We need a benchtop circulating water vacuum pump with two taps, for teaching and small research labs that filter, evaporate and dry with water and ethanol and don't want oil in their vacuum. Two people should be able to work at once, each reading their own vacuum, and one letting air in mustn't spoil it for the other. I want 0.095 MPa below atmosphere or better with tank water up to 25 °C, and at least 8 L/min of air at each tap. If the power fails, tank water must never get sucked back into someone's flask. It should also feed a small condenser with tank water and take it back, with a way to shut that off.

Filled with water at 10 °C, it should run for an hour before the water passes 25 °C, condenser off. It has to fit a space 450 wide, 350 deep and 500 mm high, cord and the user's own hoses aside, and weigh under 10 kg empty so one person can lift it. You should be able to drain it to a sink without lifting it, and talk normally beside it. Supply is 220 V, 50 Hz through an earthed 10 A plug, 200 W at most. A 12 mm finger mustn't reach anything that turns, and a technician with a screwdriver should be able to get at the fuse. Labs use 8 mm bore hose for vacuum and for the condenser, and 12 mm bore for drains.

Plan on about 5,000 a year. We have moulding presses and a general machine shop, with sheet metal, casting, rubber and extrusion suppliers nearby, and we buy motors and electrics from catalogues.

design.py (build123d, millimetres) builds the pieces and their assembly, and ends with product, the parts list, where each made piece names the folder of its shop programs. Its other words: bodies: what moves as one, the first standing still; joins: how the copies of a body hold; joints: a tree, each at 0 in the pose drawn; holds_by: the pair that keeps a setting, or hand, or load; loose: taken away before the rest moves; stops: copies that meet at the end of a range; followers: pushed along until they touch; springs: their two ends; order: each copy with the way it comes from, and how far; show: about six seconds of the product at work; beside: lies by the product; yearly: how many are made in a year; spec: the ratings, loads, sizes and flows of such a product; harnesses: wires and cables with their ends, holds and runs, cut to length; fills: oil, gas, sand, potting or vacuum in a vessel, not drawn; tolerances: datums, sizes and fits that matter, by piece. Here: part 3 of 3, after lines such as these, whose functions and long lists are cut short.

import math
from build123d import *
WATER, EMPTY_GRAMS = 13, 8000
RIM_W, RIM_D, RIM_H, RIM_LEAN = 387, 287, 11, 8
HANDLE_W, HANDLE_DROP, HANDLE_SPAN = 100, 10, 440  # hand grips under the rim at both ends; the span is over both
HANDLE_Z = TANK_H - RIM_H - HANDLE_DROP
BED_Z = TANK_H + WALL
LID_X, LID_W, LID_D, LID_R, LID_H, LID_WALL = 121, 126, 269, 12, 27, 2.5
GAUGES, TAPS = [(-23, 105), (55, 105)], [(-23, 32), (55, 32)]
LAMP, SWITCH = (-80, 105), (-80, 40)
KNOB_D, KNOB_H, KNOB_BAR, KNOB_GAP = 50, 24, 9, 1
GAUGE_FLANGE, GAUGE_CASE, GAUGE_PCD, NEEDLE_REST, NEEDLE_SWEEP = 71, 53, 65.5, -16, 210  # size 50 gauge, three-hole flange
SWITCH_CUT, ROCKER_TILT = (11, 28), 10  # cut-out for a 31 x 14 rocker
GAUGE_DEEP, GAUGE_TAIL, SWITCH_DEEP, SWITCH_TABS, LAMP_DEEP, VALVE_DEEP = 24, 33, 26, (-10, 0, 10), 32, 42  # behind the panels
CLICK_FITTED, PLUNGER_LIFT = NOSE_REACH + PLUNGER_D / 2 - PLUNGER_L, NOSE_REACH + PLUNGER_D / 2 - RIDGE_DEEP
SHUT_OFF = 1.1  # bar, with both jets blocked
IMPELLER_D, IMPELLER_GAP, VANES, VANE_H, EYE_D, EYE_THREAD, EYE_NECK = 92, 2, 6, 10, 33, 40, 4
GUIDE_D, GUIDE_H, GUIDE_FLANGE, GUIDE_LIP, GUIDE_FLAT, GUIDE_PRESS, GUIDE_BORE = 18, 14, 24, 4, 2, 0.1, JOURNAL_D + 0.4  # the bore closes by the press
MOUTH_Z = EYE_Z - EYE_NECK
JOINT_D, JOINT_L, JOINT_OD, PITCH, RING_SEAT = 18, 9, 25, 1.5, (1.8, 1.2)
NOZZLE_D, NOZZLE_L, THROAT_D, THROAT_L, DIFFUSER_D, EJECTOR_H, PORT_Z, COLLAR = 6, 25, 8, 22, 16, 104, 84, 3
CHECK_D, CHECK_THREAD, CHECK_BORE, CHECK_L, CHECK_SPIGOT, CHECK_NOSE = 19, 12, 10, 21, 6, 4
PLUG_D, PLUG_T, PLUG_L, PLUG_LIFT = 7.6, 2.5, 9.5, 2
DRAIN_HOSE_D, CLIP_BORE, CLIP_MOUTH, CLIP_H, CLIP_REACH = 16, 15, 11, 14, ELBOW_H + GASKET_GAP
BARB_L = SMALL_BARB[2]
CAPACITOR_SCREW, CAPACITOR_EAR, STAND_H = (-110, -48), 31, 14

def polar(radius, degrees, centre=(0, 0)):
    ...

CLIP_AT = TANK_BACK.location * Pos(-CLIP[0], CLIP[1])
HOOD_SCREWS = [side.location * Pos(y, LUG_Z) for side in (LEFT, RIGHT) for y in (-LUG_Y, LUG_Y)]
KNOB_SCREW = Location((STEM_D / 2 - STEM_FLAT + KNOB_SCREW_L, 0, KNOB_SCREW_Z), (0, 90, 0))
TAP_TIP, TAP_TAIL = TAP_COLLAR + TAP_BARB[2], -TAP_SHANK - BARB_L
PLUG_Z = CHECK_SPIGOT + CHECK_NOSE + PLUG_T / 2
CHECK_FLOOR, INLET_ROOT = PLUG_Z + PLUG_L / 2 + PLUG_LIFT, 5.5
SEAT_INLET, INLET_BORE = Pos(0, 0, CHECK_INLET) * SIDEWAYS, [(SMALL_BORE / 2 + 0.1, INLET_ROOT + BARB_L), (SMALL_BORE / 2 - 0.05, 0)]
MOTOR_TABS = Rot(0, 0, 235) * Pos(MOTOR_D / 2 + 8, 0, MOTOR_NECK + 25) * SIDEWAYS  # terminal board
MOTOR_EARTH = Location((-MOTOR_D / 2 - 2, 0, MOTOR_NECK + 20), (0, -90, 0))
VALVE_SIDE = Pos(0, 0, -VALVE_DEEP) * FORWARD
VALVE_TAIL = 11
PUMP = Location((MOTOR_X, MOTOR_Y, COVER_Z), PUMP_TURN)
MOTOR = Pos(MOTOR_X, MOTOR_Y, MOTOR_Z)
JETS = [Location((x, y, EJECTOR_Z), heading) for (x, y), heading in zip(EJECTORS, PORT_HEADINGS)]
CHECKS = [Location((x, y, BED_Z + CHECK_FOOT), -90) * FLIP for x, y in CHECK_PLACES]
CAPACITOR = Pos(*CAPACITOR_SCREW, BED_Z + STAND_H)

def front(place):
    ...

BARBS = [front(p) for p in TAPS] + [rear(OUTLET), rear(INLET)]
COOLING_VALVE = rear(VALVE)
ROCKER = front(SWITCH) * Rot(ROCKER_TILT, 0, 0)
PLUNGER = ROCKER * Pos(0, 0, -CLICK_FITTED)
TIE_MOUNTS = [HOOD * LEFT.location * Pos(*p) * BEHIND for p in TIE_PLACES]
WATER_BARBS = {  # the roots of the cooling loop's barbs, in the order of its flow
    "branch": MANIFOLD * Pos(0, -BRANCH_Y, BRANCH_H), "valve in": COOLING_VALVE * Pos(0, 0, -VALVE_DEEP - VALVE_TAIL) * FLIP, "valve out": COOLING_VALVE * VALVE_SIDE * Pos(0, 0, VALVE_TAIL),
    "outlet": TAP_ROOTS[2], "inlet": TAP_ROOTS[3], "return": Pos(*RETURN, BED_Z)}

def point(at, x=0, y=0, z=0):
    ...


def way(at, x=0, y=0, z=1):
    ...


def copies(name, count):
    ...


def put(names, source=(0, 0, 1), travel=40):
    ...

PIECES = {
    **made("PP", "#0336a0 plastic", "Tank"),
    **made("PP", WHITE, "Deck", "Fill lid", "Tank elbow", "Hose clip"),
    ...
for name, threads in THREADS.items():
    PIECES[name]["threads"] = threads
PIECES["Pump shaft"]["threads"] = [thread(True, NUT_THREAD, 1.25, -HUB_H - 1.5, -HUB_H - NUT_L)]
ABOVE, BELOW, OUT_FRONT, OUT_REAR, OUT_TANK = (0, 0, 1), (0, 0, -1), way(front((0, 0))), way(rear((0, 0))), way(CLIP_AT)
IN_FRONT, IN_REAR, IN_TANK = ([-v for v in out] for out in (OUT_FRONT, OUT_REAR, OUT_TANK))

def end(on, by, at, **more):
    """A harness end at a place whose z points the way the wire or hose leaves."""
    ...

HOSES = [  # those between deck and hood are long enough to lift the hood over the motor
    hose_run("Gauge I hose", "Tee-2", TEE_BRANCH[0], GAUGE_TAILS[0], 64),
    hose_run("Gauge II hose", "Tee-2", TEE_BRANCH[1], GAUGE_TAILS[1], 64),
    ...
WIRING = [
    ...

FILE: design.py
    {"name": "Capacitor leads", "after": "Capacitor screw-1",
     "ends": {"can": end("Capacitor-1", "lead", CAPACITOR * Pos(-CAPACITOR_EAR, 18.5, 12.5) * Rot(-90, 0, 0), row=[1, 0, 0], pitch=10),
              "motor": end("Motor-1", "spade 4.8", MOTOR * MOTOR_TABS * Pos(0, 10, 7), row=way(MOTOR_TABS, 0, 1, 0), pitch=10)},
     "runs": [["can", 120, "motor"]],
     "wires": [["Z1", "can.1", "motor.1", "0.5 mm2 black", 0.8], ["Z2", "can.2", "motor.2", "0.5 mm2 black", 0.8]]},
]

WETTED = ("Tank", "Tank elbow", "Tank washer", "Tank nut", "Deck", "Fill lid", "Column", "Motor shaft", "Motor bolt", "Lip seal", "Pump shaft", "Set screw", "Guide bush", "Impeller", "Impeller nut",
          "Casing", "Casing cover", "Casing gasket", "Casing screw", "Inlet screen", "Delivery pipe", "Manifold", "End cap", "Cap O-ring", "Jet nozzle", "Jet nut", "Ejector body", "Joint O-ring", "Neck O-ring",
          "Silencer", "Grommet", "Check valve screw", "Gauge stem", "Check valve body", "Check valve seat", "Check valve plug", "Check valve O-ring", "Link hose", "Tee", "Tap", "Cooling valve", "Cooling valve ball")
CLICK = ["Switch plunger-1", "Switch contact blade-1"]
ROCKER_FEEL = [[0, 0], [0.3, 4.6], [5, 4.1], [7, 2.5], [11, 0], [15, -2.1], [19.7, -2.3], [20, 4.5]]  # degrees, newtons


def act(name, move, grip, at, by, curve, source="estimated from usual values"):
    """Where a hose is what the hand takes, grip names the piece that it goes on"""
    return {"act": name, **move, "grip": grip, "at": at, "hold": "Tank-1", "by": by, "curve": curve, "source": source}


product = {
    "name": "Circulating water vacuum pump",
    "yearly": 5000,
    "pieces": PIECES,
    "bodies": {
        "frame": ["Tank-1"],
        "rotor": ["Motor shaft-1", "Fan-1", "Fan clip-1", "Pump shaft-1", *copies("Set screw", 2), "Impeller-1", "Impeller washer-1", "Impeller nut-1"],
        "lid": ["Fill lid-1"], "rocker": ["Switch rocker-1", "Switch spring-1"], "plunger": ["Switch plunger-1"], "knob": ["Cooling valve ball-1", "Valve knob-1", "Knob screw-1"],
        **{f"needle {k}": [f"Gauge needle-{k}"] for k in (1, 2)}, **{f"plug {k}": [f"Check valve plug-{k}"] for k in (1, 2)},
    },
    "joins": [  # the set screws also take thread locker, and the pipe's thread PTFE tape
        ["Deck-1", "Tank-1", "rests"], ["Column-1", "Casing cover-1", "weld"], ["Manifold-1", "Delivery pipe-1", "weld"],
        ["Guide bush-1", "Casing cover-1", "press"], ["Lip seal-1", "Motor-1", "press"], ["Fan-1", "Motor shaft-1", "press"],
        *[[name, "Hood-1", "snap"] for name in ("Switch housing-1", "Cord bushing-1")], *[[name, "Deck-1", "snap"] for name in copies("Grommet", 3)], *[[name, "Hood-1", "glue"] for name in copies("Tie mount", 2)],
        *[[f"Link hose-{k}", f"{barbed}-{k}", "press"] for k in (1, 2) for barbed in ("Tap", "Tee")],  # stretched over barbs
    ],

    "joints": [
        {"name": "motor", "type": "hinge", "on": "frame", "moves": "rotor", "at": point(MOTOR), "axis": BELOW},
        {"name": "lid", "type": "slide", "on": "frame", "moves": "lid", "at": [LID_X, 0, BED_Z], "axis": ABOVE, "range": [0, 40], "loose": True},
        {"name": "rocker", "type": "hinge", "on": "frame", "moves": "rocker", "at": point(front(SWITCH)), "axis": [-1, 0, 0], "range": [0, 2 * ROCKER_TILT], "holds_by": CLICK},
        {"name": "plunger", "type": "slide", "on": "rocker", "moves": "plunger", "at": point(PLUNGER), "axis": way(ROCKER), "range": [0, round(PLUNGER_LIFT, 2)]},
        {"name": "cooling", "type": "hinge", "on": "frame", "moves": "knob", "at": point(COOLING_VALVE), "axis": OUT_REAR, "range": [0, 90], "holds_by": ["Cooling valve ball-1", "Cooling valve-1"]},
        *[{"name": f"gauge {k + 1}", "type": "hinge", "on": "frame", "moves": f"needle {k + 1}", "at": point(front(p)), "axis": OUT_FRONT, "range": [0, NEEDLE_SWEEP], "holds_by": "load"} for k, p in enumerate(GAUGES)],
        *[{"name": f"check {k + 1}", "type": "slide", "on": "frame", "moves": f"plug {k + 1}", "at": point(at, z=-PLUG_Z), "axis": way(at, z=-1), "range": [0, PLUG_LIFT], "holds_by": "load"} for k, at in enumerate(CHECKS)],
    ],
    "stops": [{"joint": f"check {k}", "at": at, "between": [f"Check valve plug-{k}", f"Check valve {half}-{k}"]} for k in (1, 2) for at, half in ((0, "seat"), (PLUG_LIFT, "body"))]
    + [{"joint": "rocker", "at": 0, "between": ["Switch rocker-1", "Switch housing-1"]}, {"joint": "rocker", "at": 2 * ROCKER_TILT, "between": ["Switch plunger-1", "Switch live contact-1"]}],
    "followers": [{"joint": "plunger", "between": CLICK, "toward": -1}],
    "springs": [{"copy": "Switch spring-1", "from": ["plunger", point(PLUNGER)], "to": ["rocker", point(ROCKER)]}],
    "tolerances": {"Casing cover": {"features": [{"at": [GUIDE_D / 2, 0, (GUIDE_LIP + GUIDE_H) / 2], "size": [-0.12, 0]}]}},  # the bush's seat
    "beside": ["Mains plug-1"],
    "harnesses": HOSES + WIRING,
    "fills": [{"in": "Tank-1", "of": "water", "litres": WATER}],
    "spec": {
        "size": [HANDLE_SPAN, None, 452], "grams": EMPTY_GRAMS + 1000 * WATER,  # filled
        "volts": 220, "watts": 180, "rpm": 2800, "bar": SHUT_OFF, "range_c": [6, 25], "meets": ["water", "ethanol"],
        "mates": [["Tap-1", "hose barb 8"], ["Tank elbow-1", "hose barb 12"]],
        "wetted": [f"{name}-1" for name in WETTED],
        "loads": [{"in": "Manifold-1", "bar": SHUT_OFF}, {"in": "Casing-1", "bar": SHUT_OFF}, {"joint": "motor", "newton_metres": 0.6}, {"on": "Tap-1", "newtons": 60, "way": IN_FRONT}],
        "flows": [
            {"of": "water", "bar": SHUT_OFF, "in": point(PUMP, z=MOUTH_Z - JOINT_L + 1, x=EYE_D / 3), "out": point(JETS[0], z=EJECTOR_H - NOZZLE_L + 1), "bore": NOZZLE_D - 0.5},
            {"of": "air", "bar": SHUT_OFF, "in": point(CHECKS[0] * SEAT_INLET, z=INLET_ROOT + BARB_L - 1), "out": point(CHECKS[0], z=1 - CHECK_L - BARB_L), "open": {"check 1": PLUG_LIFT}, "shut": {"check 1": 0}, "bore": 1.2},
            {"of": "water", "bar": SHUT_OFF, "in": point(COOLING_VALVE, z=1 - VALVE_DEEP - VALVE_TAIL - BARB_L), "out": point(COOLING_VALVE * VALVE_SIDE, z=VALVE_TAIL + BARB_L - 1),
             "open": {"cooling": 90}, "shut": {"cooling": 0}, "bore": 2.5}],
        "acts": [
            act("lift the fill lid", {"joint": "lid", "from": 0, "to": 40}, "Fill lid-1", [LID_X, 0, BED_Z + LID_H - 5], ["its weight"], [[0, 1], [40, 1]], "worked"),
            act("hose on barb", {"mate": "vacuum hose, bore 8"}, "Tap-1", point(BARBS[0], z=TAP_TIP), ["rubber stretched over the two crests"], [[0, 0], [5, 28], [7, 24], [11, 45], [17, 40], [18, 70]]),
            act("switch on", {"joint": "rocker", "from": 0, "to": 2 * ROCKER_TILT}, "Switch rocker-1", point(ROCKER, y=9, z=5.1), ["Switch spring-1", CLICK], ROCKER_FEEL, "worked"),
            act("open the cooling valve", {"joint": "cooling", "from": 0, "to": 90}, "Valve knob-1", point(COOLING_VALVE, z=KNOB_H - 3), ["the bought valve's seats and stem seal"], [[0, 280], [6, 200], [88, 200], [90, 300]]),
            act("pull the hose off to vent", {"mate": "vacuum hose, bore 8"}, "Tap-1", point(BARBS[0], z=TAP_TIP), ["rubber behind the two crests", "suction"], [[0, 0], [1, 60], [7, 40], [11, 28], [18, 0]]),
            act("switch off", {"joint": "rocker", "from": 2 * ROCKER_TILT, "to": 0}, "Switch rocker-1", point(ROCKER, y=-9, z=5.1), ["Switch spring-1", CLICK],
                [[2 * ROCKER_TILT - angle, force] for angle, force in ROCKER_FEEL], "worked"),
            act("unclip the drain hose", {"mate": "drain hose"}, "Hose clip-1", point(CLIP_AT, z=CLIP_REACH), ["the hose squeezed through the clip's mouth"], [[0, 0], [4, 12], [9, 6], [14, 0]]),
            act("lift", {"mate": "bench"}, "Tank-1", [-(HANDLE_SPAN + RIM_W) / 4, 0, HANDLE_Z], ["its weight, empty"], [[0, 0], [2, 80], [100, 80]], "worked")]},
    "order": [
        {"group": "pump", "steps": [
            *[put(f"{name}-1") for name in ("Casing cover", "Column", "Delivery pipe", "Manifold")], put("Guide bush-1", BELOW),
            *[put(copies(name, 2), BELOW) for name in ("Joint O-ring", "Jet nozzle", "Jet nut", "Neck O-ring", "Ejector body", "Silencer")], put("Cap O-ring-1", (0, 1, 0)), put("End cap-1", (0, 1, 0))]},
        {"group": "hood", "steps": [
            put("Hood-1"), put("Fan guard-1", BELOW, 230), put(copies("Guard screw", 4), BELOW), put("Guard roof-1"), put("Roof screw-1"), put("Fuse block-1", BELOW), put(copies("Fuse block screw", 2), BELOW), put(copies("Tie mount", 2), way(TIE_MOUNTS[0]), 20),
            *[put([f"Gauge {part}-{k}" for part in ("case", "stem", "bezel", "window", "dial", "needle")], OUT_FRONT, 60) for k in (1, 2)],
            put(copies("Small screw", 6), OUT_FRONT), put("Cable clip-2", IN_FRONT), put(copies("Small nut", 6), IN_FRONT), put(copies("Tap", 2), OUT_FRONT), put(copies("Tap nut", 2), IN_FRONT),
            put(copies("Link hose", 2), IN_FRONT), put(copies("Tee", 2), IN_FRONT),
            put(["Switch housing-1", "Switch rocker-1", "Switch spring-1", *CLICK, "Switch live contact-1"], OUT_FRONT), put(["Lamp body-1", "Lamp lens-1"], OUT_FRONT), put("Lamp nut-1", IN_FRONT),
            put(["Tap-3", "Tap-4"], OUT_REAR), put(["Tap nut-3", "Tap nut-4"], IN_REAR), put(["Cooling valve-1", "Cooling valve ball-1"], IN_REAR), put("Valve nut-1", OUT_REAR),
            *[put(f"Hose clamp-{k}", way(at), 15) for k, at in enumerate(WATER_BARBS.values(), 1) if 1 < k < 6], put("Valve knob-1", OUT_REAR),
            put("Knob screw-1", way(COOLING_VALVE * KNOB_SCREW), 25), put("Cord bushing-1", OUT_REAR), put("Small screw-7", OUT_REAR), put("Cable clip-1", IN_REAR), put("Small nut-7", IN_REAR)]},
        {"group": "motor", "steps": [put(["Motor-1", "Motor shaft-1"]), put("Lip seal-1", BELOW, 70), put("Fan-1"), {"put": ["Fan clip-1"], "path": [[-15, 0, 0], [0, 0, 20]]},
                                     put("Pump shaft-1", BELOW), put(copies("Set screw", 2), (1, 0, 0), 15)]},
        {"group": "works", "steps": [
            put("Deck-1"), put(copies("Grommet", 3)), put(copies("Check valve seat", 2)), put(copies("Check valve screw", 2), BELOW), put("@motor", ABOVE, 230), put("@pump", BELOW, 280),
            *[{"put": [f"Motor {part}-{k}"], "path": [[0, 0, -100], [*polar(200, 90 * k - 45), 0]]} for part in ("sleeve", "washer", "spring washer", "bolt") for k in (1, 2, 3, 4)],
            *[put(f"{name}-1", BELOW) for name in ("Impeller", "Impeller washer", "Impeller nut", "Casing gasket", "Casing")], put(copies("Casing screw", 9), BELOW), put("Inlet screen-1", BELOW),
            *[put(copies(f"Check valve {part}", 2)) for part in ("O-ring", "plug", "body")], put(["Hose clamp-1", "Hose clamp-6"]),
            put("Capacitor-1", (0, -1, 0)), put("Capacitor screw-1"), put("Earth lock washer-1", way(MOTOR_EARTH), 10), put("Earth screw-1", way(MOTOR_EARTH), 10),
            put("@hood", ABOVE, 200), *[put(f"Hood screw-{k}", way(at), 20) for k, at in enumerate(HOOD_SCREWS, 1)]]},
        put("Tank-1"), put(copies("Tank washer", 2), OUT_TANK), put(copies("Tank elbow", 2), OUT_TANK), put(copies("Tank nut", 2), IN_TANK),
        put("Hose clip-1", OUT_TANK), put("Small screw-8", OUT_TANK), put("Small nut-8", IN_TANK),
        put("@works", ABOVE, 230), put("Fill lid-1"), put("Mains plug-1"),
    ],
    "show": [
        {"move": {"lid": 40}, "seconds": 0.6}, {"move": {"lid": 0}, "seconds": 0.6}, {"move": {"rocker": 2 * ROCKER_TILT}, "seconds": 0.4}, {"light": True, "seconds": 0.2},
        {"move": {"motor": 720, "check 1": PLUG_LIFT, "check 2": PLUG_LIFT, "gauge 1": 60, "gauge 2": 60}, "seconds": 1, "steady": True},
        {"move": {"motor": 2520, "gauge 1": 205, "gauge 2": 205}, "seconds": 2.5, "steady": True}, {"move": {"motor": 3240, "cooling": 90}, "seconds": 1, "steady": True},
    ],
}
